We want to build a driverless pallet truck for small warehouses that shuttle Euro pallets between packing and the dock all day and can't find people for it. It has to go under a pallet by itself, pick it up, carry it and set it down, with no tape or reflectors fitted in the building. Plan on 300 a year. I'm aiming for a build cost of 12,000 euros each, and no more than 40,000 euros of tooling before the first sale.

The load is 1000 kg, centred 600 mm from the fork heel, on 1200 x 800 pallets entered from the short side. The opening there is 100 mm high, with 600 mm between the outer blocks and a 145 mm centre block. Stacks are up to 1.6 m tall. Carry the pallet at least 50 mm off the floor, and get it up within 3 seconds. Speed is 1.0 m/s empty and 0.7 m/s loaded. It must turn within a 1350 mm radius, be no longer than 1850 mm and no wider than the pallet, and pass 2.2 m doors. Some sites have a small goods lift, so keep the empty truck under 300 kg.

Floors are dry, level concrete that waves by up to 5 mm. It should work six hours on a charge, moving about half that time, then refill itself within an hour and a half with nobody helping. People walk in the same aisles, so ISO 3691-4 applies. A passer-by may also shove the top of it, say 300 N at about 1.4 m. If it dies in an aisle, one person with hand tools must be able to set the load down and push the truck away.

## Design

**What the pallet and the aisle fix**

The forks must pass a 100 mm opening and straddle a 145 mm block inside 600 mm. I take two forks 184 mm wide, 584 mm over both, with their tops at 98 mm. That leaves 8 mm at each outer block and 2 mm above.

With the load up, the load rollers stand 663 mm behind the heel and the drive wheel 280 mm ahead of it. The rollers carry 9.81 kN x 880/943 = 9.2 kN of payload, or 4.6 kN each. The nose gets only 0.65 kN.

**Decisions**

1. **Rollers 690 mm behind the heel when lowered.** The truck turns about them, and its front corner then sweeps 1197 mm. At 950 mm the radius would be about 1450 mm, over the limit. The price is that the load centre lies only 63 mm inside the lifted rollers.

2. **Forks folded from 5 mm S235.** A solid bar of the same bending strength, 184 x 20 mm, weighs 33 kg against 14 kg for the channel. Two would take a 250 kg truck to about 288 kg, close to the limit, and leave no cover for the linkage. The evenly loaded overhang behind the arm pivot gives 760 N m; over 12.4 cm³ that is 61 MPa.

3. **One cylinder at the heel, with a rod to each roller.** As the carriage rises, a link tied to the chassis turns a bell crank. This pushes a 20 mm rod, which swings the roller arm down by the same 60 mm. A cylinder in each fork would need synchronising and oil lines under the load. The roller's 100 mm lever against the rod's 30 mm gives 4.6 x 100/30 = 15 kN in the rod. Over 635 mm it buckles at about 40 kN.

4. **Hydraulic lift.** Load and forks weigh about 10.5 kN, which is 84 bar on a 40 mm plunger. At 130 bar it gives 16.3 kN, which leaves 5.8 kN for friction. A bought power pack includes pump, valves and a check valve that holds the load; a lifting screw would need its own gearbox and thrust bearing. The cylinder stands between ball seats and takes no side load. Two guide shafts keep the carriage upright.

5. **One steered drive wheel.** Two fixed driven wheels would scrub, because the load rollers cannot steer. The motor lies above the 150 mm wheel, so the unit turns inside a 276 mm hole. In line with the axle, motor and brake would reach about 258 mm from the steering axis and add some 240 mm to the length, taking it past 1850 mm.

6. **Traction.** Rolling at an assumed 2% takes 1250 kg x 9.81 x 0.02 = 245 N, or 18 N m at the wheel. The 2.39 N m servo through 20:1 gives 45 N m rated and 1.17 m/s. The main bearing, a 6305, carries 1.84 times the wheel load: 4.25 kN against a rating of 23.4 kN. That is about 31,000 h at 0.7 m/s, before gear and traction forces.

7. **Steering.** Scrubbing on the spot takes at most about 0.8 x 2.3 kN x 30 mm = 55 N m. A 400 W servo through 175:1 gives 189 N m. The hobbed ring gear is also the turntable, and hangs from a crossed roller bearing. The wheel steers ±110°, and pins stop it at ±115°.

8. **A sprung drive wheel between soft castors.** With wheel and castors all rigid, a dip in the floor could leave the drive wheel in the air. Two 52 N/mm springs, pressed in 12 mm, add 1.25 kN to the unit's weight, so the wheel carries 1.7 kN empty and about 2.2 kN laden. The wheel moves 6 mm down and 14 mm up. The castors reach their stops at 7 mm and take any further load.

9. **A mast for the upper scanner.** The window of the upper safety scanner starts at 1866 mm, above a lifted 1.6 m stack. A second scanner in the deck guards the way ahead, and a tilted depth camera covers what lies below its plane. A 300 N shove at 1377 mm puts 91 MPa into the 40 x 3 mm pole at its foot, without help from the hoop.

10. **A formed cover.** An injection mould for a cover 755 mm wide would use up the tooling budget. Vacuum-formed ABS needs one raised tool and a router. For the same reason the gear case is milled from a block, not cast.

11. **Getting a dead truck away.** A long key through the left door lowers the load. Under a plug in the deck, 14 turns of an M10 screw draw the braked wheel up to its buffers. The castors reach their stops and the wheel hangs 7 mm clear.

12. **Energy.** The battery is 48 V, 36 Ah: 1728 Wh, or 288 W over six hours. Controls take 156 W. Laden travel takes about 230 W, half the time. Copper bars in the nose take 40 A from the charger and stay dead until a coded switch sees it.

**Cables and hose**

- One lead for motor, encoder and brake rises through the turntable and lies in 2.75 turns above it, which take the steering's twist. The speed encoder's lead is coiled inside it.
- Mast cables run inside the pole, and the sensor looms under the fork tops.
- The hose has a single bend of 80 mm radius.
- All that the shell carries hangs on one plug.

**How 300 a year are made**

- Chassis, forks, carriage and mast: laser-cut plate and sawn tube, mostly S235, folded where needed, welded and painted. Bearing and pin seats are reamed after welding, because welds pull.
- Pins: turned 42CrMo4. Push rods, plunger, posts and drive axle: C45.
- Traction gears, pinions and layshaft: 16MnCr5, hobbed, case hardened, bores and seats ground. The turntable with its ring gear: C45, hobbed, teeth induction hardened.
- Gear case and lid: milled 6061 aluminium.
- Tyres: polyurethane, cast round grooved hubs.
- Nose panel: acrylic, laser-cut and bent hot.
- Bought: servos, brake, power pack, battery, castors, bearings, scanners, camera, controllers, screen and safety edge.

**Order of assembly**

1. Weld and paint the frames; press in the bushes.
2. Stand the cylinder in the chassis.
3. Pin the linkage into the forks, set the fork frame on, drop in the guide shafts and pin the links through the side frames.
4. Fit castors, power pack and power electrics.
5. Build the drive unit on the bench and lower it into the chassis; add springs, posts and bridge.
6. Fit the controls on the bridge, then battery and mast.
7. Fit shell, doors and bumper. Doors and shell come off first for service: the controls then lie open from above, and the battery draws out forward.

**Check against the brief**

None of the four changes called for below is in the model that follows yet, and all four hold up its release, as do the points still to be worked out.

- 1000 kg at 600 mm: forks and rods hold by calculation, at 61 of S235's 235 MPa and 15 of 40 kN; the whole truck to be load-tested.
- Pallet entry: missed. A flat floor leaves 2 mm above the forks, but a sagging pallet or a 5 mm wave can make them touch; to be tested. The forks must be lower; how much has to be worked out, at the cost of depth for the linkage.
- 50 mm off the floor: missed, with 58 mm nominal and 53 mm at the heel with the castors on their stops, before tyre squash, pin play and floor waves; to be tested. A 5 mm wave leaves 48 mm, and each millimetre that the forks are lowered takes off one more, so the stroke must grow to make up for both, and for squash and play; that swings the rollers toward the load centre, so its length has to be worked out.
- Up within 3 s: about 2 s at 30 mm/s; to be tested.
- Speeds: met by calculation, with 1.17 m/s for the 1.0 and 0.7 m/s asked.
- Turning radius 1197 mm of 1350, length 1657 mm of 1850, width 785 mm of 800, height 1957 mm of 2200: met.
- Under 300 kg: estimated at 250 kg; to be weighed.
- 5 mm floor waves: missed by fork height and stroke, as above; met by the drive wheel, with 6 mm down and at least 7 mm up.
- 300 N shove: the pole holds by calculation, at 91 of 235 MPa; its foot, the deck under it and the empty truck's stability to be tested.
- Six hours: missed. About 270 W of the 288 W is needed before lifting, steering and converter losses; to be tested. The converter alone loses 17 W at an assumed 90%, which leaves 288 - 270 - 17 = 1 W for lifting and steering, so the battery must be larger; its size has to be worked out, and it adds weight and charging time. The present one is 182 mm wide in a 194 mm bay, so the nose may have to grow too.
- Recharge: 36 Ah at 40 A is 0.9 h plus the taper, and the truck must dock by itself; both to be tested. The larger battery must stay below 60 Ah, which would take the whole hour and a half before any taper.
- No tape or reflectors: the upper scanner looks over the load to find the way; to be tested. How the truck finds a pallet and steers in with 8 mm at each side isn't shown, and has to be worked out.
- ISO 3691-4: to be assessed and tested. Forks first, only the two fork tip sensors look for people; either the assessment shows that this is enough at 0.3 m/s, or a sensor that covers the full width must be added.
- Dead truck: missed with the forks in a pallet. The load can be lowered and the wheel freed, both to be tested, but dropping the nose 7 mm lifts the fork tips by about 4 mm. At 98 + 4 = 102 mm they drag on the pallet, so the lower forks must allow for it.
- Cost: not costed; the 12,000 euros each and the 40,000 of tooling both have to be worked out before release. Laser-cut plate, the formed shell, the milled case and bought units save tooling, though a milled case costs more apiece than a cast one.

One weak spot needs a cure: a load centred beyond roughly 850 mm would tip the truck (an estimate to be tested), so heel sensors refuse a short pick and the screen shows a load chart, with 1000 kg centred at most 600 mm from the heel. Neither stops goods stacked toward the tips, so a load sensor on the drive wheel's springs must make the truck set them down; its limit has to be worked out, and must lie above the 6 mm x 104 N/mm = 0.6 kN with which they still press when the wheel hangs at its lower stop. Another stays open: the safety edge has 5 mm of overtravel, enough only at creeping speed; above that the scanner, and the camera for low things, must stop the truck before it touches. The speed that 5 mm can stop has to be worked out, and the truck held to it wherever their fields are off, or the edge must be deeper.

design.py (build123d, millimetres) builds the pieces and their assembly, and ends with product, the parts list, where each made piece names the folder of its shop programs. Its other words: bodies: what moves as one, the first standing still; joins: how the copies of a body hold; joints: a tree, each at 0 in the pose drawn; stops: copies that meet at the end of a range; loops: pins that close a linkage; couples: gears, screws, belts and cables; rolls: how it runs on the floor; springs: their two ends; cables: drawn only; order: each copy with the way it comes from, and how far; show: about six seconds of the product at work; along: threaded on before the wire is fixed; carries: the load of its use; yearly: how many are made in a year; spec: the ratings, loads, sizes and flows of such a product; drives: what moves each axis; tools: tool points with their payload. Part 1 of 5:

FILE: design.py
"""Driverless low-lift pallet truck, 1000 kg. x runs from the fork heel toward the nose, z up from the floor."""
import functools
import math

from build123d import *


LENGTH, WIDTH, LIFT, PAYLOAD_KG, LOAD_CENTRE = 1657, 785, 60, 1000, 600
SIDES = (-1, 1)
UP, DOWN, AHEAD, BACK, LEFT, RIGHT = (0, 0, 1), (0, 0, -1), (1, 0, 0), (-1, 0, 0), (0, 1, 0), (0, -1, 0)
PITCH = {3: 0.5, 4: 0.7, 5: 0.8, 6: 1, 8: 1.25, 10: 1.5}
CLEAR = {3: 3.4, 4: 4.5, 5: 5.5, 6: 6.6, 8: 9, 10: 11}
RUN, SLIP, TIGHT, K6 = 0.04, 0.02, 0.04, 0.012  # off a shaft that runs, off one that slips in, onto one that is pressed, onto a bearing's seat
N7, H7 = 0.02, 0.01  # off the bore that a bearing is pressed into, onto one that it slides in
WELD_GAP = 0.4  # on a hole that a tube is welded into
CUT_PLAY = 0.5  # each side of what goes into a laser-cut or routed opening
LEAD_IN = 0.5
THIN, SHEET, WALL, PLATE, THICK, HEAVY = 4, 5, 8, 12, 20, 25  # steel stock

# Catalogue units
# Spring-loaded swivel castor
SWIVEL_D = 100  # wheel diameter
SWIVEL_W = 32  # tread width
SWIVEL_H = 150  # total height, floor to plate top, with the arm on its lower stop
SWIVEL_PL = 110  # plate length
SWIVEL_PW = 135  # plate width
SWIVEL_PT = 4  # plate thickness
SWIVEL_HX = 80  # bolt holes apart, along the plate's length
SWIVEL_HY = 105  # bolt holes apart, along its width
SWIVEL_HOLE = 11  # bolt hole
SWIVEL_OFF = 38  # axle behind the swivel axis
SWIVEL_HUB = 44  # hub length, between the arm's cheeks
SWIVEL_AXLE = 10  # axle bolt and the arm's pivot
SWIVEL_T = 4  # sheet of fork and arm
SWIVEL_RACE = 64  # diameter of the swivel bearing
SWIVEL_RH = 12  # height of the swivel bearing
SWIVEL_PIVOT = 60  # the arm's pivot, ahead of the swivel axis
SWIVEL_SWING = 4  # degrees between the arm's stops: 7 mm at the wheel
SWIVEL_STOP = (-12, 20, 8)  # stop pin: ahead of the pivot, above it, diameter
SWIVEL_SPRING = (28, 25, 4)  # ahead of the swivel axis, outside diameter, wire
# Circlip DIN 471 16 x 1
SMALL_CIRCLIP_T = 1  # ring thickness
SMALL_CIRCLIP_LUG = 3.7  # height of the lugs, across the ring
SMALL_CIRCLIP_B = 2.2  # ring's width opposite the gap
SMALL_CIRCLIP_HOLE = 1.7  # plier holes
SMALL_CIRCLIP_WIDE = 3.4  # width of a lug, along the ring
SMALL_CIRCLIP_GROOVE = 15.2  # groove diameter
SMALL_CIRCLIP_GAP = 3.3  # gap between the lugs, fitted
# Circlip DIN 471 20 x 1.2
BIG_CIRCLIP_T = 1.2  # ring thickness
BIG_CIRCLIP_LUG = 4  # height of the lugs, across the ring
BIG_CIRCLIP_B = 2.6  # ring's width opposite the gap
BIG_CIRCLIP_HOLE = 2  # plier holes
BIG_CIRCLIP_WIDE = 4  # width of a lug, along the ring
BIG_CIRCLIP_GROOVE = 19  # groove diameter
BIG_CIRCLIP_GAP = 3.6  # gap between the lugs, fitted
# Rod seal
ROD_SEAL_ID = 40  # rod diameter
ROD_SEAL_OD = 50  # groove diameter
ROD_SEAL_H = 7.3  # height of the seal
ROD_SEAL_LIP = 0.6  # by so much its lips are squeezed between rod and groove
ROD_SEAL_GROOVE = 8  # width of its groove, ISO 5597
# Shaft seal
SHAFT_SEAL_D = 30  # shaft diameter
SHAFT_SEAL_OD = 40  # outer diameter, of the housing's bore
SHAFT_SEAL_W = 7  # width
SHAFT_SEAL_DUST = 0  # dust lips: 0 for type A, 1 for type AS
# Fan
FAN_S = 80  # side of the square frame
FAN_T = 25  # depth of the frame
FAN_P = 71.5  # pitch of the four screw holes
FAN_HOLE = 4.3  # screw hole
FAN_FL = 4  # thickness of each of the two flanges
FAN_BORE = 76.4  # air duct's inner diameter
FAN_HUB = 35  # rotor hub's diameter
FAN_BLADES = 7  # blades
FAN_ARMS = 4  # struts that hold the motor
FAN_ARM = 3  # depth of the struts
FAN_WIRE = 1.4  # lead's outer diameter
# Emergency stop button
ESTOP_D = 22  # threaded body in the hole
ESTOP_COLLAR = 29.5  # collar diameter
ESTOP_COLLAR_H = 11  # collar height
ESTOP_HEAD = 40  # mushroom head diameter
ESTOP_HEAD_H = 19  # head height
ESTOP_RISE = 39  # head's top above the panel, without a key
ESTOP_TRAVEL = 5  # travel to the latch
ESTOP_KEY_D = 0  # lock barrel in the head, 0 for twist release
ESTOP_PANEL = 2  # panel thickness that it is drawn for
ESTOP_MAX_PANEL = 5  # thickest panel
ESTOP_NUT = 29  # fixing ring diameter
ESTOP_NUT_H = 6  # fixing ring height
ESTOP_DEEP = 47  # depth behind the panel's front, without solder tabs
ESTOP_BLOCK_W = 10  # width of one contact block
ESTOP_BLOCK_L = 38  # length of the contact blocks
ESTOP_BLOCKS = 2  # contact blocks side by side
ESTOP_SCREW = 5.5  # head of a terminal screw, turned from behind (0: solder tabs)
ESTOP_TERM_W = 0  # solder tab's width (0: screw terminals)
ESTOP_TERM_T = 0  # solder tab's thickness
ESTOP_TERM_L = 0  # solder tab's length
# Loudspeaker
SPEAKER_D = 66  # outside diameter
SPEAKER_H = 20  # depth over all
SPEAKER_RIM = 3  # width of the gasket on the rim
SPEAKER_RIM_H = 1  # gasket thickness
SPEAKER_TRAY = 10  # basket depth, rim to floor
SPEAKER_FLOOR = 46  # diameter of the basket's floor
SPEAKER_CUP = 30  # magnet cup diameter
SPEAKER_VENT = 5  # vents in the floor

FORK_L, FORK_W, FORK_TOP, FORK_Y, FORK_LOW = 1200, 184, 98, 200, 30
FORK_UNDER = FORK_TOP - SHEET
TIP_L, TIP_W, TIP_R, TIP_LOW = 155, 105, 18, 62
TIP_X = TIP_L - FORK_L
TIP_SENSOR_Z, EYE_X, EYE_D, EYE_EARS = 78, -1080, 52, 70
PAD_X, PAD_OUT, PAD_L, PAD_W, PAD_EARS = -725, 40, 66, 64, 84  # seating pad, outboard of the fork's middle
FORK_CABLE, FORK_CABLE_HOLE = (45, 52), 20  # hole in the fork's top, either side of its middle, which an M12 plug passes
SENSOR_EAR, CABLE_LANE, TIP_LANE, CABLE_DROP, FORK_LEAD = 3.5, 71.5, 45, 6, 5  # the sensors' loom runs inboard of the fork's middle, under its top
LOOM_TEE = (24, 12, 11)  # where a lead branches to pad or eye
HEEL_SENSOR_Z, HEEL_SENSOR_IN = 114, 1  # it faces a Euro pallet's last cross board, from so far inside the heel plate

# Fork carriage
CARRIAGE_X, CARRIAGE_Y, HEEL_LOW = 88, 280, 40
BEAM_Z = 236
BEAM_TOP = BEAM_Z + THICK
GUIDE_X, GUIDE_Y, GUIDE_D, GUIDE_PIN, SLEEVE_D, SLEEVE_L = 42, 72, 30, 20, 45, 250

# Lift linkage, points as (x, z)
ROLLER_D, ROLLER_W, ROLLER_HUB_D = 74, 93, 60
ARM_AT, ARM_AXLE, ARM_PIN = (-590, 46), (-100, -9), (10, 30)
CRANK_AT, CRANK_PIN, CRANK_TIP = (45, 118), (10, -42), (131, 16)
ANCHOR_AT = (198, 67)  # the links' eyes pass 9 above the base plate, over the anchor's 6 mm fillet
ANCHOR_WAY = 28  # in each side frame, for the reamer and the anchor's pin
ROLLER_AT = (ARM_AT[0] + ARM_AXLE[0], ARM_AT[1] + ARM_AXLE[1])
EYE_AT = (ARM_AT[0] + ARM_PIN[0], ARM_AT[1] + ARM_PIN[1])
CLEVIS_AT = (CRANK_AT[0] + CRANK_PIN[0], CRANK_AT[1] + CRANK_PIN[1])
LINK_AT = (CRANK_AT[0] + CRANK_TIP[0], CRANK_AT[1] + CRANK_TIP[1])
BIG_PIN, SMALL_PIN, LINK_T, LINK_GAP, LINK_SHIM = 20, 16, 10, 13, 2  # the shim is chosen to suit the plates as rolled
CRANK_GAP = 14.5  # from the crank's middle to its ribs and clevis: for plate at the top of EN 10029, coat and weld pull
ARM_GAP, ARM_TUBE_D = ROLLER_W / 2 + 1.5, 30
DOUBLER_Y = FORK_W / 2 - SHEET - PLATE
ARM_FLOAT = 3.5  # the wheel arm's end float between its doublers: for plate as rolled, fold, saw cut and coat
ARM_TUBE_L, PIVOT_SCREW_Y = 2 * DOUBLER_Y - ARM_FLOAT, DOUBLER_Y + PLATE / 2
ROD_D, ROD_PITCH, ROD_THREAD, ROD_EYE, ROD_EYE_L = 20, 1.5, 55, 25, 94
CLEVIS_L, CLEVIS_H, CLEVIS_SLOT, ROD_IN = 63, 30, 28, 30
ROD_NUT_FLATS, ROD_NUT_H = 27, 12  # JIS B 1181 small hexagon, whose corners pass under the fork's top
ROD_L = CLEVIS_AT[0] - CLEVIS_L + ROD_IN - EYE_AT[0] - ROD_EYE / 2
CIRCLIP = {SMALL_PIN: (SMALL_CIRCLIP_GROOVE, SMALL_CIRCLIP_T), BIG_PIN: (BIG_CIRCLIP_GROOVE, BIG_CIRCLIP_T)}

# Lift cylinder: a plunger, which stands between two ball seats and so takes no side load
RAM_X, RAM_D, RAM_COLLAR, COLLAR_L, BORE_D = 48, 40, 45, 8, 46
RAM_LEAD = (5, 20)  # length and angle of the polished cone that opens the seal's lips
BALL_D, BALL_BORE, BALL_R, BALL_H, PAD_T = 24, 13, 17, 8, 4  # DIN 6319 C 13 in D 14.2; the pad lets the screw's head tilt
SHOULDER_D, SHOULDERS, SHOULDER_THREAD = 10, (20, 30), 13  # ISO 7379, under the barrel and over the plunger
BARREL_D, BARREL_L, BARREL_FLOOR, PORT_Z = 70, 110, 20, 70
GLAND_THREAD, GLAND_IN, GLAND_HEAD, O_RING = 56, 20, 38, (53, 3)
WEAR_D, WEAR_W, WEAR_Z, SEAL_Z, WIPER_D, WIPER_Z = 43, 9.7, (-17, 16), 4, 48, 30  # grooves in the gland, from the barrel's top
PORT_THREAD, PORT_DEPTH, PORT_IN = 14, 15, 10  # M14 x 1.5 taper
LIFT_BAR, RELIEF_BAR, PROOF_BAR = 130, 150, 165  # full load takes 118 bar, with the friction of guides, pins and seal

# Chassis
NOSE_X, BODY_X, BASE_Z, DECK_Z = LENGTH - FORK_L, 95, 30, 462
WALL_X, FLOOR_Z = BODY_X + WALL, BASE_Z + PLATE
BUMPER_T, SKIRT_TOP, SKIRT_CORNER, SKIRT_R = 15, 55, 40, 12
BUMPER_WALL, RAIL_T, RAIL_H, RAIL_OFF, RAIL_SPACER = 3, 3, 15, 1.6, 9
TAPE_SKIN, TAPE_T, TAPE_WEB = 1.5, 2, 1  # the switch lies right behind the bumper's face; the hollow behind its web is the overtravel
TAPE_OFF = BUMPER_T - TAPE_SKIN - TAPE_T
BUMPER_Z, BUMPER_LEAD, BUMPER_WAY = (BASE_Z + SKIRT_TOP) / 2, (140, 45), 6  # its switch's lead: y, z, and the holes for its bushes
SKIRT_X, BODY_Y = NOSE_X - BUMPER_T, WIDTH / 2 - BUMPER_T
HOOD_X, CREASE_Y = 159, 329
BEVEL = BODY_Y - CREASE_Y
FRONT_WALL_X, FRONT_WALL_Y, FRONT_WALL_TOP = 424, 320, 135
UPRIGHT_Y, UPRIGHT_TOP, UPRIGHT_X = 160, 402, 400
BAY_Y, FRAME_Y, FRAME_TOP, SHELF_Z, SHELF_T = UPRIGHT_Y + PLATE, 366, 386, 180, 6
BRACKET_Z = FLOOR_Z + SLEEVE_L + LIFT + 40  # a hand's room stays above the raised sleeves
CASTOR_AT, CASTOR_HOLES = (320, 265), (SWIVEL_HX, SWIVEL_HY)
TONGUE_RIB_Y, TIE, TIE_WALL = BARREL_D / 2 + 2, (40, 60), 4  # ribs beside the ram, and the box section that takes their moment to the uprights
LIFT_SWITCHES = [(-145, BEAM_Z + 2), (-145, BEAM_TOP + LIFT - 2)]  # (y, z): each sees the ram beam for the last 2 mm of its stroke
FORK_CABLE_WALL, KEY_AT, HOSE_AT, HOSE_R = (138, 212), (320, 300), (262, 250), 80

# Drive unit: x from the steering axis, depths toward -y from the wheel's middle
DRIVE_X, SWEEP_R, STEER_RANGE, STEER_STOP = 280, 138, 110, 115
WHEEL_D, WHEEL_W, WHEEL_HUB_D, WHEEL_BOSS, PULLER_PCD = 150, 60, 134, 44, 60
TYRE_KEY = (6, 1.5)  # width and depth of the grooves in a hub that its tyre keys into
FAST_M, MOTOR_TEETH, FAST_TEETH = 1, 22, 93
SLOW_M, LAY_TEETH, SLOW_TEETH = 1.25, 17, 81
STEER_M, PINION_TEETH, RING_TEETH, BACKLASH = 2, 20, 100, 0.1
AXLE_Z = WHEEL_D / 2
LAY_Z = AXLE_Z + SLOW_M * (LAY_TEETH + SLOW_TEETH) / 2
MOTOR_Z = LAY_Z + FAST_M * (MOTOR_TEETH + FAST_TEETH) / 2
CASE_W, CASE_LOW, CASE_TOP, CASE_FACE, CASE_FLOOR, CASE_RIM, LID_T, POCKET_R = 136, 14, 240, 34, 56, 98, 16, 55
SEAL_BOSS_D, SEAL_FACE = 76, 29  # the seal's boss reaches into the wheel, so that the main bearing stands close to the tyre
DOWEL_D, DOWEL_L, DIAMOND_LAND, DIAMOND_GRIP = 5, 16, 1, 0.012  # lid and turntable each sit on one round dowel and one diamond pin, which lets the holes' distance stray by 0.05
SLOW_FACE, SLOW_SEAT, FAST_FACE, LAY_SEAT = (59, 79), (59, 81), (83, 95), (80, 96.5)
WHEEL_SEAT, AXLE_SEAT, LAY_SEAT_D, GEAR_GRIP = 24, 30, 16, (0.045, 0.025)  # the gears are pressed on: 500 and 100 N m by friction alone
MOTOR_SHAFT, MOTOR_SHAFT_L, MOTOR_KEY = 19, 35, (19.5, 25)  # the 80 mm servo's keyed 19 x 35 shaft; the key's middle and length
PINION_HUB_D, PINION_WAY, NEEDLES, END_FLOAT = 36, 40, (12, 16, 10), 0.3  # HK1210
MOTOR_W, MOTOR_L, MOTOR_PCD, MOTOR_PILOT, BRAKE_D, BRAKE_L, BRAKE_PCD = 80, 104, 90, 70, 87, 40, 72
ENCODER_D, ENCODER_L, ENCODER_FLANGE, ENCODER_SHAFT, ENCODER_FLAT, ENCODER_HUB = 44, 20, 2, 8, 7, (20, 12)  # behind the brake; the hub's diameter and length
BEARINGS = {6002: (15, 32, 9, 20.4), 6004: (20, 42, 12, 27), 6204: (20, 47, 14, 28.6), 6305: (25, 62, 17, 36.6)}  # bore, outside, width, over the inner ring
RING_T, RING_BORE, FLAG_R, STOP_PIN_R, STOP_PIN = 18, 50, 90, 89, (10, 35)
STOP_ANGLE = STEER_STOP + 2 * math.degrees(math.asin(STOP_PIN[0] / 2 / STOP_PIN_R))
STOP_PINS = [(STOP_PIN_R * math.sin(math.radians(a)), -STOP_PIN_R * math.cos(math.radians(a))) for a in (0, -STOP_ANGLE, STOP_ANGLE)]  # the turntable's peg, then the carrier's two
SLEW_Z, SLEW_BORE, SLEW_D, SLEW_T, SLEW_INNER, SLEW_OUTER, SLEW_HOLES = 260, 80, 165, 22, 97, 148, 10
CARRIER_Z = SLEW_Z + SLEW_T - 2
CARRIER_TOP = CARRIER_Z + THICK
STEER_ANGLE, STEER_R = 36 * 360 / RING_TEETH, STEER_M * (PINION_TEETH + RING_TEETH) / 2
STEER_AT = (STEER_R * math.cos(math.radians(STEER_ANGLE)), STEER_R * math.sin(math.radians(STEER_ANGLE)))
PINION_Z, PINION_FACE, PINION_HUB, STEER_PILOT, STEER_HOLES = 243, 20, 15, 50, 54
STEER_SHAFT, STEER_SHOULDER, PINION_RECESS, PINION_WASHER = 20, 25, (27, 7), (25, 3)  # an end screw and its washer, in the recess, clamp the pinion to the shoulder
POST_AT, POST_D, POST_PIN = (90, 128), 25, 20  # right rear and left front, so that the springs press over the wheel
DROOP, BUMP, BUFFER_T = 6, 14, 8  # the wheel's travel down, and up to the buffers: twice the castors'
SLIDER_Z, SLIDER_L = FLOOR_Z + DROOP, UPRIGHT_TOP - FLOOR_Z - DROOP - BUMP - BUFFER_T  # bushes 307 apart: a pull on the tyre loads them with 1.4 times itself
SLIDER_D, SLIDER_BORE, SLIDER_BUSH = 40, 27, (28, 25)
# 52 N/mm each, 12 pressed in: the drive wheel carries 1700 N empty and 2190 N laden; at 2310 N the castors are on their stops and take the rest
SPRING_D, SPRING_WIRE, SPRING_COILS, SPRING_FREE, SPRING_L = 56, 7, 4, 114, UPRIGHT_TOP - CARRIER_TOP
RESCUE_AT, RESCUE_L, RESCUE_WAY = (305, 112), 130, 14  # screwed down on the bridge, this screw draws the braked wheel off the floor, and a dead truck can be pushed
HEAD_LEAD, COIL_R, COIL_TURNS, COIL_PITCH, GRIP_AT, GRIP_HOLE = 11, 36, 2.75, 16.5, (334, 378), 30  # the drive head's coiled lead, and where the upright grips it
SPEED_LEAD, SPEED_COIL_R, SPEED_OFF = 4, 21, 10  # the speed encoder's lead is coiled inside it, and gripped so far beside it
GRIP_SQUEEZE = 1.03  # a rubber grip's or bush's size over its hole's
BRIDGE_TOP, WING_X, WING_Y = UPRIGHT_TOP + PLATE, (180, 380), 258  # its wing carries the safety controller over the left bay

# Shell, panel, doors and lamps
SHELL_X, SHELL_Z, SHELL_T, FRONT_X, LEAN, NOSE_R, CREASE_R = HOOD_X + 1, 85, 4, 445, 4.5, 62, 12
PULL, SIDE_DRAFT = 36, 3  # the forming tool leaves forward and up
NOTCH_Y, NOTCH_TOP_Y, NOTCH_Z = 268, 203, 130
MOUND_X, MOUND_L, MOUND_W, MOUND_H, MOUND_SLOPE, LIDAR_HOLE = 254, 172, 184, 18, 30, 88
WINDOW_X, WINDOW_Y, WINDOW_LOW_Y, WINDOW_Z, WINDOW_KNEE, WINDOW_R = 272, 250, 228, 214, 392, 60
PANEL_T, PANEL_LAP, LINE_GAP, LINE_W, LINE_TOP = 3, 12, 8, 12, 303
LAMP_Y, LAMP_Z, LAMP_W, LAMP_H = 115, 311, 68, 48
SPEAKER_AT = (206, 371)  # as high as the panel is flat
TRIM_W = 5  # the grey rim round the window
DOOR_T, DOOR_TOP, DOOR_FOOT_X, DOOR_HEAD_X, DOOR_R, DOOR_HEEL_R = 5, 392, 382, 354, 45, 60
GRILLE_AT, GRILLE_PITCH, GRILLE_HOLE = (290, 282), 12, 7
LENS_T, LENS_X, LENS_Y = 5, 290, 262
HANGER_T, HANGER_W, HANGER_FOOT, HANGER_HOLE, HANGER_X, HANGER_Z = THIN, 30, 38, 45, 255, 210
BLOCK_W, BLOCK_T, BLOCK_Z, CONTACT_L, CONTACT_W, CONTACT_T, CONTACT_Z = 220, 12, (57, 127), 116, 20, 10, (76, 104)
CONTACT_BED, CONTACT_R, CONTACT_PLAY = 4, 4, 0.2  # the bars lie in pockets on so much plastic, their faces level with the skirt, behind the whole bumper
DOCK_SWITCH_AT, DOCK_SWITCH_L = (97, 114), 30  # it sees the charger's coded magnet through the block
CONTACT_HOLES, BLOCK_HOLES, WASHER_T, CONTACT_SLEEVE, FLANGE_T, LUG_T = 80, 180, 1.5, 12, 1.5, 1
STOP_AT, STOP_HOLE, STOP_DISC = (127, 297), 22.3, 54  # 22 mm panel fitting

# Mast
POLE_X, POLE_D, POLE_WALL, FOOT_L, FOOT_W = 130, 40, 3, 524, 56
FOOT_TOP, MAST_CABLE = DECK_Z + WALL, 32
HOOP_D, HOOP_WALL, HOOP_Y, HOOP_Z, HOOP_LEAN, HOOP_R = 32, 2.5, 229, 1005, 7, 100
HUB_W, HUB_R, HUB_Z, STUB_W, STUB_WALL = POLE_D + 2 * SHEET, 2.5, (982, 1062), 40, 3
SCREEN_AT, SCREEN_W, SCREEN_H, SCREEN_T, SCREEN_TILT, VESA = (252, 1049), 336, 206, 25, 25, 75  # VESA 75
CLAMP_Z, CLAMP_H, CLAMP_D, CLAMP_EARS, CLAMP_NOSE, CLAMP_GAP, OUTLET_Z = 1377, 26, 54, 52, 60, 1, 1425
EAR_FACE, CRADLE_HOLES, CAMERA_LEAD, CAMERA_WAY = 11, [(-7, -8.5), (7, 8.5)], 11, 14  # the camera's twin lead is threaded by its free ends
CAMERA_AT, CAMERA_L, CAMERA_W, CAMERA_H, CAMERA_TILT, CRADLE_T = (232, 1398), 56, 56, 40, 50, 3
TOP_Z, TOP_X, TOP_W, TOP_H = 1802, (104, 334), 156, 30
LIDAR_X, LIDAR_W, LIDAR_FRONT, LIDAR_BASE, LIDAR_WINDOW, LIDAR_CAP, LIDAR_CAP_W, LIDAR_HOLES = 262, 100, 58, 60, 59, 14, 84, 60
GUARD_H, GUARD_W, GUARD_BACK, GUARD_FRONT, GUARD_POST = 155, 112, 60, 68, 12

# Electrics: (length, width, height) and places
BATTERY, BATTERY_Y, BATTERY_RIM, HOOK_T, HOOK_W = (262, 182, 220), -267, 20, 3, 40
BATTERY_PLUG, HANDLE = (140, 50, 40, 24), (130, 26, 8)  # the plug: from the battery's back, length, width, height; a handle: span, reach, bar
BREAKER, BREAKER_AT, BREAKER_KNOB = (44, 40, 46), (-228, 428), 24
COMPUTER, COMPUTER_AT = (150, 84, 36), (290, -98)  # the controls stand on the bridge, open from above once the shell is off
SAFETY, SAFETY_AT = (160, 64, 32), (280, 222)
RADIO, RADIO_AT = (50, 56, 25), (354, 80)  # right under the plastic nose panel, with no metal above or ahead
BOARD, BOARD_AT, BOARD_HOLES, STANDOFF = (110, 70, 1.6), (233, 104), (100, 60), 10
BOARD_PLUGS = {"supply": (-40, 25), "bus": (-28, 24), "low": (-14, 24), "high": (2, 24), "enable": (18, 24), "pack": (34, 24), "shell": (-8, -24), "corners": (20, -24)}
SINK, SINK_AT, SINK_HOLES, SERVO, SERVO_X = (190, 112, 6), (220, 332), 44, (80, 84, 38), (170, 270)
PACK_AT, PACK_BLOCK, PACK_D = (245, 230), (60, 96, 100), 90
HAND_VALVE_AT, HAND_VALVE_WAY = (266, 222), 12  # (x, z) of the pack's lowering screw; a long key reaches it through the left door
CONTACTOR, CONTACTOR_AT = (50, 50, 58), (318, 305)
FUSE, FUSE_AT = (100, 44, 40), (204, 338)  # its lid faces the left door
CONVERTER, CONVERTER_AT = (68, 56, 30), (272, 365)
MODULE, MODULE_AT = (66, 36, 30), (377, 335)  # the charge relay on the right upright, the 24 V distributor on the left
EAR_L, EAR_T = 13, 3

LOW, HIGH = (Align.CENTER, Align.CENTER, Align.MIN), (Align.CENTER, Align.CENTER, Align.MAX)
CUT = Mode.SUBTRACT
TAN_HALF = math.tan(math.radians(22.5))


def sin(degrees):
    return math.sin(math.radians(degrees))


def cos(degrees):
    return math.cos(math.radians(degrees))


def tan(degrees):
    return math.tan(math.radians(degrees))


def on(point, way=UP, x=None):
    """A place whose z points along way."""
    return Plane(point, x_dir=x or (LEFT if abs(Vector(way).X) > 0.9 else AHEAD), z_dir=way).location


def grid(x, y, dx, dy):
    return [(x + i * dx / 2, y + j * dy / 2) for i in SIDES for j in SIDES]


def ring_of(d, count, start=0):
    return [(d / 2 * cos(start + 360 * k / count), d / 2 * sin(start + 360 * k / count)) for k in range(count)]


def both_halves(half):
    """An outline that is symmetric about its first axis, from the half on the plus side."""
    return [(u, -v) for u, v in half] + half[::-1]


def across(half):
    """An outline that is symmetric about its second axis, from the half on the plus side."""
    return half + [(-u, v) for u, v in half[::-1]]


def front_x(z):
    """The shell's leaning front."""
    return FRONT_X - (z - SHELL_Z) * tan(LEAN)


def front_plane(depth=0):
    """The shell's front, or a plane so far behind it: x across, y up the slope from the floor."""
    normal = Vector(cos(LEAN), 0, sin(LEAN))
    return Plane(Vector(front_x(0), 0, 0) - normal * depth, x_dir=LEFT, z_dir=normal)


def slope(z):
    return z / cos(LEAN)


def skirt_line(inset=0):
    """Corner points of the skirt's outside in plan, or of a line so far inside it."""
    x, y, corner = SKIRT_X - inset, BODY_Y - inset, SKIRT_CORNER - inset * (1 - TAN_HALF)
    return both_halves([(BODY_X, y), (x - corner, y), (x, y - corner)])


def hood_line(inset, foot):
    y, z, corner = BODY_Y - inset, DECK_Z - inset, BEVEL - inset * (1 - TAN_HALF)
    return across([(y, foot), (y, z - corner), (y - corner, z)])


# Seats of screws: where the head bears, z out of the work
def on_wall(y, z):
    return on((WALL_X, y, z), AHEAD)


def ears(size, count=2):
    """Seats on the two mounting ears of a cased unit."""
    return [Pos(i * (size[0] + EAR_L) / 2, y, EAR_T) for i in SIDES for y in ((0,) if count == 2 else (-size[1] / 3, size[1] / 3))]


def sockets(size, count, face, rows=1, pitch=20):
    """The mouths of a cased unit's sockets on its face +y, -y or +z, row by row."""
    spots = [(pitch * (k - (count - 1) / 2), (row + 0.5) / rows) for row in range(rows) for k in range(count)]
    return [on((x, (share - 0.5) * size[1], size[2] + 8)) if face == UP else on((x, face[1] * (size[1] / 2 + 8), share * size[2]), face) for x, share in spots]


COMPUTER_SOCKETS = sockets(COMPUTER, 7, RIGHT) + sockets(COMPUTER, 7, LEFT)[-2:]
SAFETY_SOCKETS = sockets(SAFETY, 8, RIGHT, pitch=19) + sockets(SAFETY, 8, LEFT, pitch=19)
RADIO_SOCKETS, BREAKER_SOCKETS = sockets(RADIO, 1, RIGHT), sockets(BREAKER, 2, UP)
RELAY_SOCKETS, DISTRIBUTOR_SOCKETS = sockets(MODULE, 3, UP), sockets(MODULE, 3, UP, 2)[:-1]
CONTACTOR_SOCKETS, FUSE_SOCKETS, CONVERTER_SOCKETS, SERVO_SOCKETS = (sockets(size, count, UP, rows, 16) for size, count, rows in ((CONTACTOR, 3, 1), (FUSE, 6, 2), (CONVERTER, 4, 1), (SERVO, 5, 1)))
LIDAR_SOCKETS, LIDAR_WAY = [on((0, side * 10, 4), DOWN) for side in SIDES], 40  # data; supply and the two safety outputs

DRIVE = Pos(DRIVE_X, 0, 0)
POSTS = [DRIVE * Pos(side * POST_AT[0], side * POST_AT[1], 0) for side in SIDES]
BARREL_AT = Pos(RAM_X, 0, FLOOR_Z + BALL_H)
GEAR_CASE = DRIVE * on((0, 0, 0), RIGHT)  # x ahead, y up, z the depth
SCREEN = on((SCREEN_AT[0], 0, SCREEN_AT[1]), (cos(SCREEN_TILT), 0, sin(SCREEN_TILT)), LEFT) * Pos(0, 0, -SCREEN_T)
STUB_END = (SCREEN * Pos(0, 0, -THIN)).position
CAMERA = on((CAMERA_AT[0], 0, CAMERA_AT[1]), (cos(CAMERA_TILT), 0, -sin(CAMERA_TILT)), LEFT)
LIDARS = [Pos(MOUND_X, 0, BRIDGE_TOP), Pos(LIDAR_X, 0, TOP_Z + THIN)]
PACK = Pos(*PACK_AT, SHELF_Z)
SINK_PLACE = on((SINK_AT[0], BAY_Y, SINK_AT[1]), LEFT)
SERVOS = [on((x, BAY_Y + SINK[2], SINK_AT[1]), LEFT, UP) for x in SERVO_X]
ON_BRIDGE = {name: Pos(*at, BRIDGE_TOP) for name, at in (("computer", COMPUTER_AT), ("safety", SAFETY_AT), ("radio", RADIO_AT))}
RELAY, DISTRIBUTOR = (on((MODULE_AT[0], y, MODULE_AT[1]), LEFT, UP) for y in (-UPRIGHT_Y, BAY_Y))
DOCK_SWITCH = on((FRONT_WALL_X + THIN, *DOCK_SWITCH_AT), BACK)
HEEL_SENSORS = [on((HEEL_SENSOR_IN, side * (FORK_Y - FORK_CABLE[1]), HEEL_SENSOR_Z), AHEAD) for side in SIDES]
RESCUE_SEAT, RESCUE_PLUG = Pos(*RESCUE_AT, BRIDGE_TOP + DROOP + 1), Pos(*RESCUE_AT, DECK_Z - SHELL_T)  # in work the screw's head stands clear of the bridge
HOOK_X = WALL_X + BATTERY[0] + 12
HOOKS = [Pos(HOOK_X, BATTERY_Y + 12 + side * 45, SHELF_Z) for side in SIDES]
BAND = BEVEL - (BODY_Y - FRAME_Y) + SHELL_T * math.sqrt(2)  # depth at which the bevel's inside meets the side frame's plane
HANGERS = [on(origin, (0, side, 0), way) for side in SIDES for origin, way in (
    ((HANGER_X, side * FRAME_Y, DECK_Z - BAND), UP),
    (front_plane(BAND).from_local_coords((side * FRAME_Y, slope(HANGER_Z), 0)), front_plane().z_dir))]

WALL_UNIT_SEATS = [on_wall(*at) * ear for at, size in ((CONVERTER_AT, CONVERTER), (BREAKER_AT, BREAKER)) for ear in ears(size)]
BRIDGE_UNIT_SEATS = [ON_BRIDGE[name] * ear for name, size, count in (("computer", COMPUTER, 4), ("safety", SAFETY, 2), ("radio", RADIO, 2)) for ear in ears(size, count)]
MODULE_SEATS = [place * ear for place in (RELAY, DISTRIBUTOR) for ear in ears(MODULE)]
SHELF_UNIT_SEATS = [Pos(*at, SHELF_Z) * ear for at, size in ((CONTACTOR_AT, CONTACTOR), (FUSE_AT, FUSE)) for ear in ears(size)]
SERVO_SEATS = [place * ear for place in SERVOS for ear in ears(SERVO)]
SINK_SEATS = [SINK_PLACE * Pos(0, side * SINK_HOLES / 2, SINK[2]) for side in SIDES]
STANDOFFS = [Pos(x, y, BRIDGE_TOP) for x, y in grid(*BOARD_AT, *BOARD_HOLES)]
PACK_EARS = [(x, PACK_BLOCK[1] / 2 + 9) for x in (-18, 18)]
PACK_SEATS = [PACK * Pos(x, y, 6) for x, y in PACK_EARS]
HOOK_SEATS = [place * Pos(23, 0, HOOK_T) for place in HOOKS]
CASTOR_SEATS = [on((x, side * y, SWIVEL_H - SWIVEL_PT), DOWN) for side in SIDES for x, y in grid(*CASTOR_AT, *CASTOR_HOLES)]
BRIDGE_SEATS = [Pos(DRIVE_X + k * POST_AT[0], side * (UPRIGHT_Y + PLATE / 2), BRIDGE_TOP) for side in SIDES for k in (-1, 0, 1)]
RAIL_SEATS = ([on((x, side * BODY_Y, BUMPER_Z), (0, side, 0)) for side in SIDES for x in (130, 245, 360)]  # on the skirt
              + [on((SKIRT_X, y, BUMPER_Z), AHEAD) for y in (-300, -100, 100, 300)])
FOOT_SEATS = [Pos(x, y, FOOT_TOP) for span in (320, 68) for x, y in grid(POLE_X + 1, 0, 28, span)]
LIDAR_SEATS = [[place * on((x, y, -grip), DOWN) for x, y in grid(0, 0, LIDAR_HOLES, LIDAR_HOLES)] for place, grip in zip(LIDARS, (PLATE, THIN + SHEET))]
BLOCK_SEATS = [on((FRONT_WALL_X, side * BLOCK_HOLES / 2, sum(BLOCK_Z) / 2), BACK) for side in SIDES]
CONTACT_SEATS = [on((FRONT_WALL_X + THIN, side * CONTACT_HOLES / 2, z), BACK) for z in CONTACT_Z for side in SIDES]
HANGER_SEATS = [place * Pos(-HANGER_HOLE, 0, THIN) for place in HANGERS]
DOOR_HOLES = [(180, 368), (318, 368), (180, 120), (355, 120)]
FAN_SEATS = [on((x, FRAME_Y + THIN, z), LEFT) for x, z in grid(*GRILLE_AT, FAN_P, FAN_P)]
LID_HOLES, LID_DOWELS = [(side * 60, z) for side in SIDES for z in (40, 178, 226)], [(61.5, 105), (-61.5, 105)]
LID_JACKS = [(side * 60, 140) for side in SIDES]  # threads that push the lid off its gasket
MOTOR_HOLES = [(x, MOTOR_Z + z) for x, z in ring_of(MOTOR_PCD, 4, 45)]
CASE_HOLES, CASE_DOWELS = [(side * x, y) for side in SIDES for x, y in ((48, -50), (20, -82))], [(0, -60), (48, -72)]
STEER_SCREWS = grid(*STEER_AT, STEER_HOLES, STEER_HOLES)


# Features that many pieces share; each is called inside a BuildPart
def block(x0, x1, y0, y1, z0, z1, mode=Mode.ADD):
    with Locations(((x0 + x1) / 2, (y0 + y1) / 2, (z0 + z1) / 2)):
        Box(abs(x1 - x0), abs(y1 - y0), abs(z1 - z0), mode=mode)


def boss(place, d, height, mode=Mode.ADD):
    with Locations(place):
        Cylinder(d / 2, height, align=LOW, mode=mode)


def drilled(places, d, depth):
    with Locations(*places):
        Cylinder(d / 2, depth, align=HIGH, mode=CUT)


def tapped(places, d, depth):
    """Blind threads, with the tap drill's hole two pitches deeper."""
    drilled(places, d, depth)
    drilled(places, d - PITCH[d], depth + 2 * PITCH[d])


def sunk(places, d, mouth):
    """A 90 degree countersink from mouth down to d."""
    with Locations(*places):
        Cone(d / 2, mouth / 2, (mouth - d) / 2, align=HIGH, mode=CUT)


def reamed(places, d, depth):
    drilled(places, d, depth)
    sunk(places, d, d + 2 * LEAD_IN)


def countersunk(places, d, depth):
    """For ISO 10642 screws."""
    drilled(places, CLEAR[d], depth)
    sunk(places, CLEAR[d], 2.24 * d)


def at_height(points, z, way=UP):
    return [on((x, y, z), way) for x, y in points]


def outline(points, radii=None):
    """A polygon whose corners, by their number, are rounded."""
    with BuildSketch(mode=Mode.PRIVATE) as sketch:
        Polygon(*points, align=None)
        for k, radius in (radii or {}).items():
            fillet(sketch.vertices().sort_by_distance(points[k])[0], radius)
    face = sketch.sketch.face()
    return face if face.normal_at().Z > 0 else -face


def strip(points, thickness, radius):
    """The section of a bent strip: points are the corners of its right-hand face, radius lies inside each bend."""
    corners = [Vector(p) for p in points]
    ways = [(b - a).normalized() for a, b in zip(corners, corners[1:])]
    normals = [Vector(-w.Y, w.X) for w in ways]
    mitres = [normals[0], *((a + b) / (1 + a.dot(b)) for a, b in zip(normals, normals[1:])), normals[-1]]
    radii = {}
    for k, (a, b) in enumerate(zip(ways, ways[1:]), 1):
        left = a.cross(b).Z > 0
        radii[k], radii[2 * len(points) - 1 - k] = radius + thickness * left, radius + thickness * (not left)
    return outline([(p.X, p.Y) for p in corners + [c + m * thickness for c, m in zip(corners, mitres)][::-1]], radii)


def lever(*eyes):
    """The outline round circles (x, y, radius), given anticlockwise."""
    touch = []
    for (x0, y0, r0), (x1, y1, r1) in zip(eyes, eyes[1:] + eyes[:1]):
        angle = math.degrees(math.atan2(y1 - y0, x1 - x0) - math.acos((r0 - r1) / math.hypot(x1 - x0, y1 - y0)))
        touch += [(x0 + r0 * cos(angle), y0 + r0 * sin(angle)), (x1 + r1 * cos(angle), y1 + r1 * sin(angle))]
    with BuildSketch(mode=Mode.PRIVATE) as sketch:
        Polygon(*touch, align=None)
        for x, y, r in eyes:
            with Locations((x, y)):
                Circle(r)
    return sketch.sketch.face()


def prism(face, plane, start, end, mode=Mode.ADD):
    """Extrudes a sketch on a plane, from one offset to another."""
    extrude(plane.offset(start) * face, amount=end - start, dir=plane.z_dir, mode=mode)


def window(plane, u0, u1, v0, v1, radius, start, end):
    prism(outline([(u0, v0), (u1, v0), (u1, v1), (u0, v1)], dict.fromkeys(range(4), radius)), plane, start, end, CUT)


def turn(profile):
    """Revolves a half section [(radius, z), ...] about z."""
    revolve(Plane.XZ * outline(profile), Axis.Z)


def stepped(steps, z, edge=LEAD_IN, inside=False):
    """One side of a turned half section from z upward: steps are (diameter, z of its end); every edge that stands out is chamfered."""
    way, points = -1 if inside else 1, []
    for k, (d, end) in enumerate(steps):
        before, after = (steps[j][0] if 0 <= j < len(steps) else d - way * 9 for j in (k - 1, k + 1))
        low, high = (edge if way * (d - other) > 2 * edge else 0 for other in (before, after))
        points += [(d / 2 - way * low, z), (d / 2, z + low)][not low:] + [(d / 2, end - high), (d / 2 - way * high, end)][:1 + bool(high)]
        z = end
    return points


def shaft(steps, z=0, edge=LEAD_IN):
    return [(0, z), *stepped(steps, z, edge), (0, steps[-1][1])]


def bush(outside, inside, z=0, edge=LEAD_IN):
    return stepped(outside, z, edge) + stepped(inside, z, edge, True)[::-1]


def tube(outside, inside, length):
    Cylinder(outside / 2, length, align=LOW)
    Cylinder(inside / 2, length, align=LOW, mode=CUT)


def cut_teeth(module, teeth, start, end):
    """Involute gaps, 20 degrees, 2.25 modules deep; a tooth stands on +x."""
    pitch_r = module * teeth / 2
    base_r, root_r, tip_r = pitch_r * cos(20), pitch_r - 1.25 * module, pitch_r + 1.25 * module

    def involute(r):
        angle = math.acos(min(base_r / r, 1))
        return math.tan(angle) - angle

    def flank(r, side):
        angle = side * ((math.pi * module + BACKLASH) / 4 / pitch_r - involute(pitch_r) + involute(r))
        return r * math.cos(angle), r * math.sin(angle)

    first = max(base_r, root_r)
    with BuildSketch(mode=Mode.PRIVATE) as gap:
        with BuildLine():
            for side in SIDES:
                ThreePointArc(*(flank(r, side) for r in (first, 0.6 * first + 0.4 * tip_r, tip_r)))
                if first > root_r:
                    Line(flank(root_r, side), flank(first, side))
            for r in (root_r, tip_r):
                Line(flank(r, -1), flank(r, 1))
        make_face()
    with PolarLocations(0, teeth, 180 / teeth):
        add(Pos(0, 0, start) * Solid.extrude(gap.sketch.face(), (0, 0, end - start)), mode=CUT)


KEYS = {14: (5, 3, 2.3), 16: (5, 3, 2.3), 19: (6, 3.5, 2.8), 20: (6, 3.5, 2.8), 24: (8, 4, 3.3), 30: (8, 4, 3.3)}  # DIN 6885 by shaft: width, depth in the shaft, in the hub


def key_place(d, z):
    return on((d / 2 - KEYS[d][1], 0, z), AHEAD, UP)


def key_seat(d, z, length):
    with BuildSketch(mode=Mode.PRIVATE) as slot:
        SlotOverall(length, KEYS[d][0])
    prism(slot.sketch, Plane(key_place(d, z)), 0, KEYS[d][1] + 1, CUT)


def keyway(d, start, end):
    block(0, d / 2 + KEYS[d][2], -KEYS[d][0] / 2, KEYS[d][0] / 2, start, end, CUT)


def grille(plane, at, pitch, d, rings, depth):
    points = [(0, 0)] + [p for k in range(1, rings + 1) for p in ring_of(2 * k * pitch, 6 * k)]
    drilled([plane.location * Pos(at[0] + u, at[1] + v) for u, v in points], d, depth)


SIDE_VIEW, END_VIEW = Plane.XZ, Plane.YZ  # x and z, looking along +y; y and z, looking along -x


# Chassis: plates stand where they are welded, measured from the heel's centre on the floor
def make_base_plate():
    rim = skirt_line(THIN)
    tongue = FORK_Y - FORK_W / 2 - 4
    points = rim + [(BODY_X, tongue), (WALL + 3, tongue), (WALL + 3, -tongue), (BODY_X, -tongue)]
    with BuildPart() as plate:
        prism(outline(points, dict.fromkeys((1, 2, 3, 4, 7, 8), SKIRT_R)), Plane.XY, BASE_Z, FLOOR_Z)
        drilled([Pos(DRIVE_X, 0, FLOOR_Z)], 2 * SWEEP_R, PLATE)
        drilled([Pos(CASTOR_AT[0], side * CASTOR_AT[1], FLOOR_Z) for side in SIDES], SWIVEL_D + 2 * SWIVEL_OFF + 8, PLATE)
        reamed([Pos(GUIDE_X, side * GUIDE_Y, FLOOR_Z) for side in SIDES], GUIDE_PIN, PLATE)
        reamed([post * Pos(0, 0, FLOOR_Z) for post in POSTS], POST_PIN, PLATE)
        drilled([Pos(RAM_X, 0, FLOOR_Z)], SHOULDER_D + 2, PLATE)
    return plate.part


def make_rear_wall():
    with BuildPart() as wall:
        prism(outline(hood_line(THIN, FLOOR_Z), dict.fromkeys((1, 2, 3, 4), 6)), END_VIEW, BODY_X, WALL_X)
        for side in SIDES:  # the cranks reach through
            window(END_VIEW, side * BAY_Y, side * (FORK_Y + 33), BASE_Z, SHELF_Z + 8, 8, BODY_X, WALL_X)
        drilled([on_wall(0, BARREL_AT.position.Z + PORT_Z)], 32, WALL)
        drilled([on_wall(side * FORK_CABLE_WALL[0], FORK_CABLE_WALL[1]) for side in SIDES], FORK_CABLE_HOLE, WALL)
        drilled([on_wall(*at) for at in LIFT_SWITCHES], 12, WALL)  # M12 x 1
        drilled([on_wall(*KEY_AT)], 22, WALL)  # M22 x 1.5
        drilled(WALL_UNIT_SEATS, 4, WALL + EAR_T)
        drilled([on_wall(*BREAKER_AT)], BREAKER_KNOB + 2, WALL)
    return wall.part


def make_tongue_rib():
    top = FORK_TOP - 4
    with BuildPart() as rib:
        prism(outline([(14, FLOOR_Z), (BODY_X, FLOOR_Z), (BODY_X, top), (60, top), (14, FLOOR_Z + 14)]), Plane.XY, -WALL / 2, WALL / 2)
    return rib.part


def make_wall_tie():
    with BuildPart() as tie:
        with BuildSketch():
            RectangleRounded(*TIE, 2 * TIE_WALL)
            RectangleRounded(TIE[0] - 2 * TIE_WALL, TIE[1] - 2 * TIE_WALL, TIE_WALL, mode=CUT)
        extrude(amount=UPRIGHT_Y, both=True)
    return tie.part


def make_upright():  # drawn on the +y side
    points = [(WALL_X, FLOOR_Z), (FRONT_WALL_X, FLOOR_Z), (FRONT_WALL_X, FRONT_WALL_TOP), (UPRIGHT_X, FRONT_WALL_TOP + 25), (UPRIGHT_X, UPRIGHT_TOP), (WALL_X, UPRIGHT_TOP)]
    span = (-BAY_Y, -UPRIGHT_Y)
    with BuildPart() as plate:
        prism(outline(points, {4: 10}), SIDE_VIEW, *span)
        window(SIDE_VIEW, ANCHOR_AT[0] - 48, ANCHOR_AT[0] + 30, 0, LINK_AT[1] + 18, 20, *span)  # clears the links' pins
        window(SIDE_VIEW, 120, 200, 200, 272, 14, *span)  # cable ways
        window(SIDE_VIEW, 320, 352, 290, 346, 14, *span)
        window(SIDE_VIEW, 330, 400, 62, 108, 14, *span)
        drilled([on((GRIP_AT[0], BAY_Y, GRIP_AT[1]), LEFT)], GRIP_HOLE, PLATE)
        drilled([on((HOSE_AT[0], BAY_Y, HOSE_AT[1]), LEFT)], 36, PLATE)
        drilled(SINK_SEATS, 5, PLATE + SINK[2])
        drilled(MODULE_SEATS[2:], 4, PLATE + EAR_T)
        tapped([seat * Pos(0, 0, -PLATE) for seat in BRIDGE_SEATS if seat.position.Y > 0], 6, 16)
    return plate.part


def make_hood():
    with BuildPart() as hood:
        prism(strip(hood_line(0, SKIRT_TOP), THIN, 5), END_VIEW, BODY_X, HOOD_X)
        drilled([Pos(STOP_AT[0], side * STOP_AT[1], DECK_Z) for side in SIDES], STOP_HOLE, THIN)
        drilled([Pos(POLE_X, 0, DECK_Z)], MAST_CABLE, THIN)
        drilled(FOOT_SEATS, CLEAR[8], WALL + THIN)
    return hood.part


def make_hood_backing():
    with BuildPart() as bar:
        block(WALL_X, HOOD_X, -200, 200, DECK_Z - THIN - PLATE, DECK_Z - THIN)
        drilled([Pos(POLE_X + 1, 0, DECK_Z)], MAST_CABLE - 2, THIN + PLATE)
        drilled(FOOT_SEATS, 8, WALL + THIN + PLATE)
    return bar.part


def make_skirt():
    with BuildPart() as skirt:
        prism(strip(skirt_line(), THIN, SKIRT_R), Plane.XY, BASE_Z, SKIRT_TOP)
        drilled([on((SKIRT_X, *BUMPER_LEAD), AHEAD)], BUMPER_WAY, THIN)
        drilled(RAIL_SEATS, 4, THIN)
    return skirt.part


def round_skirt(near, far, height, mode=Mode.ADD):
    """A band along the skirt, between two distances from it, about the bumper's middle."""
    prism(strip(skirt_line(-far), far - near, SKIRT_R + THIN + near), Plane.XY, BUMPER_Z - height / 2, BUMPER_Z + height / 2, mode)


def make_bumper_rail():  # the bumper's lips hook behind it
    with BuildPart() as rail:
        round_skirt(RAIL_OFF, RAIL_OFF + RAIL_T, RAIL_H)
        countersunk([seat * Pos(0, 0, RAIL_OFF + RAIL_T) for seat in RAIL_SEATS], 4, RAIL_T)
        drilled([on((SKIRT_X + RAIL_OFF + RAIL_T, *BUMPER_LEAD), AHEAD)], BUMPER_WAY, RAIL_T)
    return rail.part


def make_front_wall():
    face = FRONT_WALL_X + THIN
    with BuildPart() as wall:
        block(FRONT_WALL_X, face, -FRONT_WALL_Y, FRONT_WALL_Y, FLOOR_Z, FRONT_WALL_TOP)
        window(END_VIEW, -80, 80, CONTACT_Z[0] - 14, CONTACT_Z[1] + 14, 8, FRONT_WALL_X, face)
        window(END_VIEW, BUMPER_LEAD[0] - 6, BUMPER_LEAD[0] + 6, BASE_Z, FLOOR_Z + 10, 4, FRONT_WALL_X, face)
        drilled(BLOCK_SEATS, CLEAR[6], THIN)
        drilled([on((face, *DOCK_SWITCH_AT), AHEAD)], 12, THIN)  # M12 x 1
    return wall.part

def make_side_frame(side):
    points = [(WALL_X, FLOOR_Z), (LENS_X - 20, FLOOR_Z), (LENS_X - 20, SKIRT_TOP + 7), (LENS_X + 20, SHELL_Z + 17), (DOOR_FOOT_X - 6, SHELL_Z + 17),
              (DOOR_HEAD_X - 4, FRAME_TOP), (WALL_X, FRAME_TOP)]
    span = sorted((-side * FRAME_Y, -side * (FRAME_Y + THIN)))
    outside = side * (FRAME_Y + THIN)
    with BuildPart() as frame:
        prism(outline(points, {5: DOOR_R}), SIDE_VIEW, *span)
        window(SIDE_VIEW, 162, 242, SHELF_Z + 8, 352, 10, *span)  # behind the door: fuses and oil filler on the left
        drilled([on((GRILLE_AT[0], outside, GRILLE_AT[1]), (0, side, 0))], FAN_BORE, THIN)
        drilled([on((ANCHOR_AT[0], outside, ANCHOR_AT[1]), (0, side, 0))], ANCHOR_WAY, THIN)
        drilled([on((x, outside, z), (0, side, 0)) for x, z in DOOR_HOLES], 4, THIN)
        countersunk([seat for seat in HANGER_SEATS if seat.position.Y * side > 0], 4, THIN)
        if side > 0:
            countersunk(FAN_SEATS, 4, THIN)
            drilled([on((HAND_VALVE_AT[0], outside, HAND_VALVE_AT[1]), LEFT)], HAND_VALVE_WAY, THIN)
    return frame.part


def make_shelf(side):
    points = [(WALL_X, BAY_Y), (UPRIGHT_X + 18, BAY_Y), (UPRIGHT_X + 18, FRAME_Y - 44), (UPRIGHT_X - 26, FRAME_Y), (WALL_X, FRAME_Y)]
    with BuildPart() as shelf:
        prism(outline([(x, side * y) for x, y in points]), Plane.XY, SHELF_Z - SHELF_T, SHELF_Z)
        window(Plane.XY, BODY_X - 9, 135, side * (FORK_Y - 16), side * (FORK_Y + 16), 6, 0, SHELF_Z)  # clears the raised crank
        if side > 0:
            drilled(SHELF_UNIT_SEATS, 4, EAR_T + SHELF_T)
        drilled(PACK_SEATS if side > 0 else HOOK_SEATS, 6, 2 * PLATE)
    return shelf.part


def make_castor_plate():  # about the swivel axis, +y outboard
    with BuildPart() as plate:
        block(-SWIVEL_PL / 2, SWIVEL_PL / 2, BAY_Y - CASTOR_AT[1], FRAME_Y - CASTOR_AT[1], 0, PLATE)
        drilled(at_height(grid(0, 0, *CASTOR_HOLES), PLATE), 10, PLATE)
    return plate.part


def make_link_anchor():  # about its pin
    foot = FLOOR_Z - ANCHOR_AT[1]
    with BuildPart() as anchor:
        prism(outline([(-30, foot), (30, foot), (14, 20), (-14, 20)], {2: 12, 3: 12}), Plane.XY, -HEAVY / 2, HEAVY / 2)
        reamed([Pos(0, 0, HEAVY / 2)], SMALL_PIN + 2, HEAVY)
    return anchor.part


def make_guide_bracket():
    top = BRACKET_Z + THICK
    with BuildPart() as bracket:
        prism(outline(both_halves([(BODY_X, 100), (GUIDE_X - 26, 100)]), {1: 20, 2: 20}), Plane.XY, BRACKET_Z, top)
        reamed([Pos(GUIDE_X, side * GUIDE_Y, top) for side in SIDES], GUIDE_D, THICK)  # after welding, in line with the base plate's
        drilled([Pos(RAM_X, 0, top)], 26, THICK)  # way for the key to the ram's screw
    return bracket.part


def make_bridge():
    reach, edge = POST_AT[0] + SPRING_D / 2, BAY_Y + 2
    rear, front = DRIVE_X - reach, DRIVE_X + reach
    points = [(rear, -edge), (front, -edge), (front, edge), (WING_X[1], edge), (WING_X[1], WING_Y), (WING_X[0], WING_Y), (WING_X[0], edge), (rear, edge)]
    with BuildPart() as bridge:
        prism(outline(points, dict.fromkeys(range(8), 8)), Plane.XY, UPRIGHT_TOP, BRIDGE_TOP)
        reamed([post * on((0, 0, UPRIGHT_TOP), DOWN) for post in POSTS], POST_PIN, PLATE)
        drilled(BRIDGE_SEATS, CLEAR[6], PLATE)
        drilled(LIDAR_SEATS[0], CLEAR[5], PLATE)
        drilled([LIDARS[0]], LIDAR_WAY, PLATE)
        drilled(STANDOFFS, 3, PLATE)
        drilled(BRIDGE_UNIT_SEATS, 4, EAR_T + PLATE)
        drilled([Pos(*RESCUE_AT, BRIDGE_TOP)], CLEAR[10], PLATE)
    return bridge.part


def make_battery_hook():
    points = [(-11, BATTERY_RIM), (2, BATTERY_RIM), (2, 0), (36, 0)]
    with BuildPart() as hook:
        prism(strip([(x + 4 * (0 < k < 3), z) for k, (x, z) in enumerate(points)], HOOK_T, HOOK_T), SIDE_VIEW, -HOOK_W / 2, HOOK_W / 2)
        drilled([HOOKS[0].inverse() * HOOK_SEATS[0]], CLEAR[6], HOOK_T)
    return hook.part


def make_heat_plate():
    with BuildPart() as plate:
        with BuildSketch():
            RectangleRounded(SINK[0], SINK[1], 5)
        extrude(amount=SINK[2])
        drilled([SINK_PLACE.inverse() * seat for seat in SINK_SEATS], CLEAR[5], SINK[2])
        drilled([SINK_PLACE.inverse() * seat for seat in SERVO_SEATS], 4, EAR_T + SINK[2])
    return plate.part


def make_io_board():
    with BuildPart() as board:
        Box(*BOARD, align=LOW)
        drilled(at_height(grid(0, 0, *BOARD_HOLES), BOARD[2]), 3.2, BOARD[2])
    return board.part


def contact_outline(z, play=0):
    """A bar's outline in y and z, or its pocket's."""
    return outline(across([(CONTACT_L / 2 + play, z + end * (CONTACT_W / 2 + play)) for end in SIDES]), dict.fromkeys(range(4), CONTACT_R + play))


def make_contact_block():
    face = FRONT_WALL_X + THIN
    with BuildPart() as insulator:
        prism(outline(across([(BLOCK_W / 2, z) for z in BLOCK_Z]), dict.fromkeys(range(4), 4)), END_VIEW, face, face + BLOCK_T)
        for z in CONTACT_Z:
            prism(contact_outline(z, CONTACT_PLAY), END_VIEW, face + CONTACT_BED, face + BLOCK_T, CUT)
        drilled(CONTACT_SEATS, CONTACT_SLEEVE, CONTACT_BED)
        drilled(BLOCK_SEATS, 6, THIN + BLOCK_T)
    return insulator.part


SLEEVE = stepped([(CONTACT_SLEEVE - 0.1, 0), (18, FLANGE_T)], -CONTACT_BED, 0.3) + [(CLEAR[6] / 2, FLANGE_T), (CLEAR[6] / 2, -CONTACT_BED)]


def make_contact_sleeve():  # takes the screw's force and the current past the plastic
    return turned(SLEEVE)


def make_charging_contact():
    with BuildPart() as contact:
        with BuildSketch():
            RectangleRounded(CONTACT_L, CONTACT_W, CONTACT_R)
        extrude(amount=CONTACT_T)
        drilled([Pos(side * CONTACT_HOLES / 2, 0, CONTACT_T) for side in SIDES], 6, CONTACT_T)
    return contact.part


# Forks and carriage
def make_fork(side):
    half = FORK_W / 2
    with BuildPart() as fork:
        prism(strip(across([(half, FORK_LOW), (half, FORK_TOP)]), SHEET, SHEET), END_VIEW, TIP_X, CARRIAGE_X)
        window(Plane.XY, WALL + 6, CARRIAGE_X + 9, -CRANK_GAP, CRANK_GAP, 4, FORK_UNDER, FORK_TOP)  # for the crank
        y = side * PAD_OUT
        window(Plane.XY, PAD_X - PAD_L / 2, PAD_X + PAD_L / 2, y - PAD_W / 2, y + PAD_W / 2, 4, FORK_UNDER, FORK_TOP)
        drilled([Pos(PAD_X + end * PAD_EARS / 2, y, FORK_TOP) for end in SIDES], 4, SHEET)
        drilled([Pos(FORK_CABLE[0], -side * FORK_CABLE[1], FORK_TOP)], FORK_CABLE_HOLE, SHEET)
        drilled([on((ARM_AT[0], half, ARM_AT[1]), LEFT)], BIG_PIN + 0.5, FORK_W)
    return fork.part


TIP_LINE = [(TIP_X, FORK_W / 2), (-FORK_L, TIP_W / 2), (-FORK_L, -TIP_W / 2), (TIP_X, -FORK_W / 2)]


def make_tip_plate():
    with BuildPart() as plate:
        prism(outline(TIP_LINE, {1: TIP_R, 2: TIP_R}), Plane.XY, FORK_UNDER, FORK_TOP)
        drilled([Pos(EYE_X, 0, FORK_TOP)], EYE_D, SHEET)
        drilled([Pos(EYE_X - EYE_EARS / 2 * cos(60), side * EYE_EARS / 2 * sin(60), FORK_TOP) for side in SIDES], 4, SHEET)
    return plate.part


def make_tip_rim():
    short = 1.4 / TIP_L  # its square ends stop short of the channel, for the weld
    points = [(x - short * TIP_L, y - math.copysign(short * (FORK_W - TIP_W) / 2, y)) if x == TIP_X else (x, y) for x, y in TIP_LINE]
    with BuildPart() as rim:
        prism(strip(points, SHEET, TIP_R - SHEET), Plane.XY, FORK_LOW + 2, FORK_UNDER)
        prism(outline([(TIP_X, FORK_LOW), (TIP_R - FORK_L, TIP_LOW), (-FORK_L, TIP_LOW), (-FORK_L, FORK_LOW)]), SIDE_VIEW, -FORK_W, FORK_W, CUT)
        drilled([on((-FORK_L, 0, TIP_SENSOR_Z), BACK)], 18, SHEET)  # M18 x 1
    return rim.part


def make_fork_doubler():  # about the wheel arm's pivot
    low, high = FORK_LOW - ARM_AT[1], FORK_UNDER - SHEET - 4 - ARM_AT[1]
    with BuildPart() as doubler:
        prism(outline(across([(45, low), (45, high)]), dict.fromkeys(range(4), 8)), Plane.XY, -PLATE / 2, PLATE / 2)
        reamed([Pos(0, 0, PLATE / 2)], BIG_PIN, PLATE)
        drilled([on((0, low, 0), RIGHT)], CLEAR[6], -low)  # the pivot's locking screw
    return doubler.part


def make_heel_plate():
    gap = FORK_Y - FORK_W / 2 - 0.5
    with BuildPart() as plate:
        prism(outline(across([(gap, HEEL_LOW), (gap, FORK_TOP), (CARRIAGE_Y, FORK_TOP), (CARRIAGE_Y, BEAM_TOP)])), END_VIEW, 0, WALL)
        drilled([place * Pos(0, 0, WALL - HEEL_SENSOR_IN) for place in HEEL_SENSORS], 12, WALL)  # M12 x 1
    return plate.part


def make_ram_beam():
    with BuildPart() as beam:
        block(WALL, CARRIAGE_X, -CARRIAGE_Y, CARRIAGE_Y, BEAM_Z, BEAM_TOP)
        drilled([Pos(GUIDE_X, side * GUIDE_Y, BEAM_TOP) for side in SIDES], SLEEVE_D + WELD_GAP, THICK)
        drilled([Pos(RAM_X, 0, BEAM_TOP)], SHOULDER_D + 2, THICK)
    return beam.part
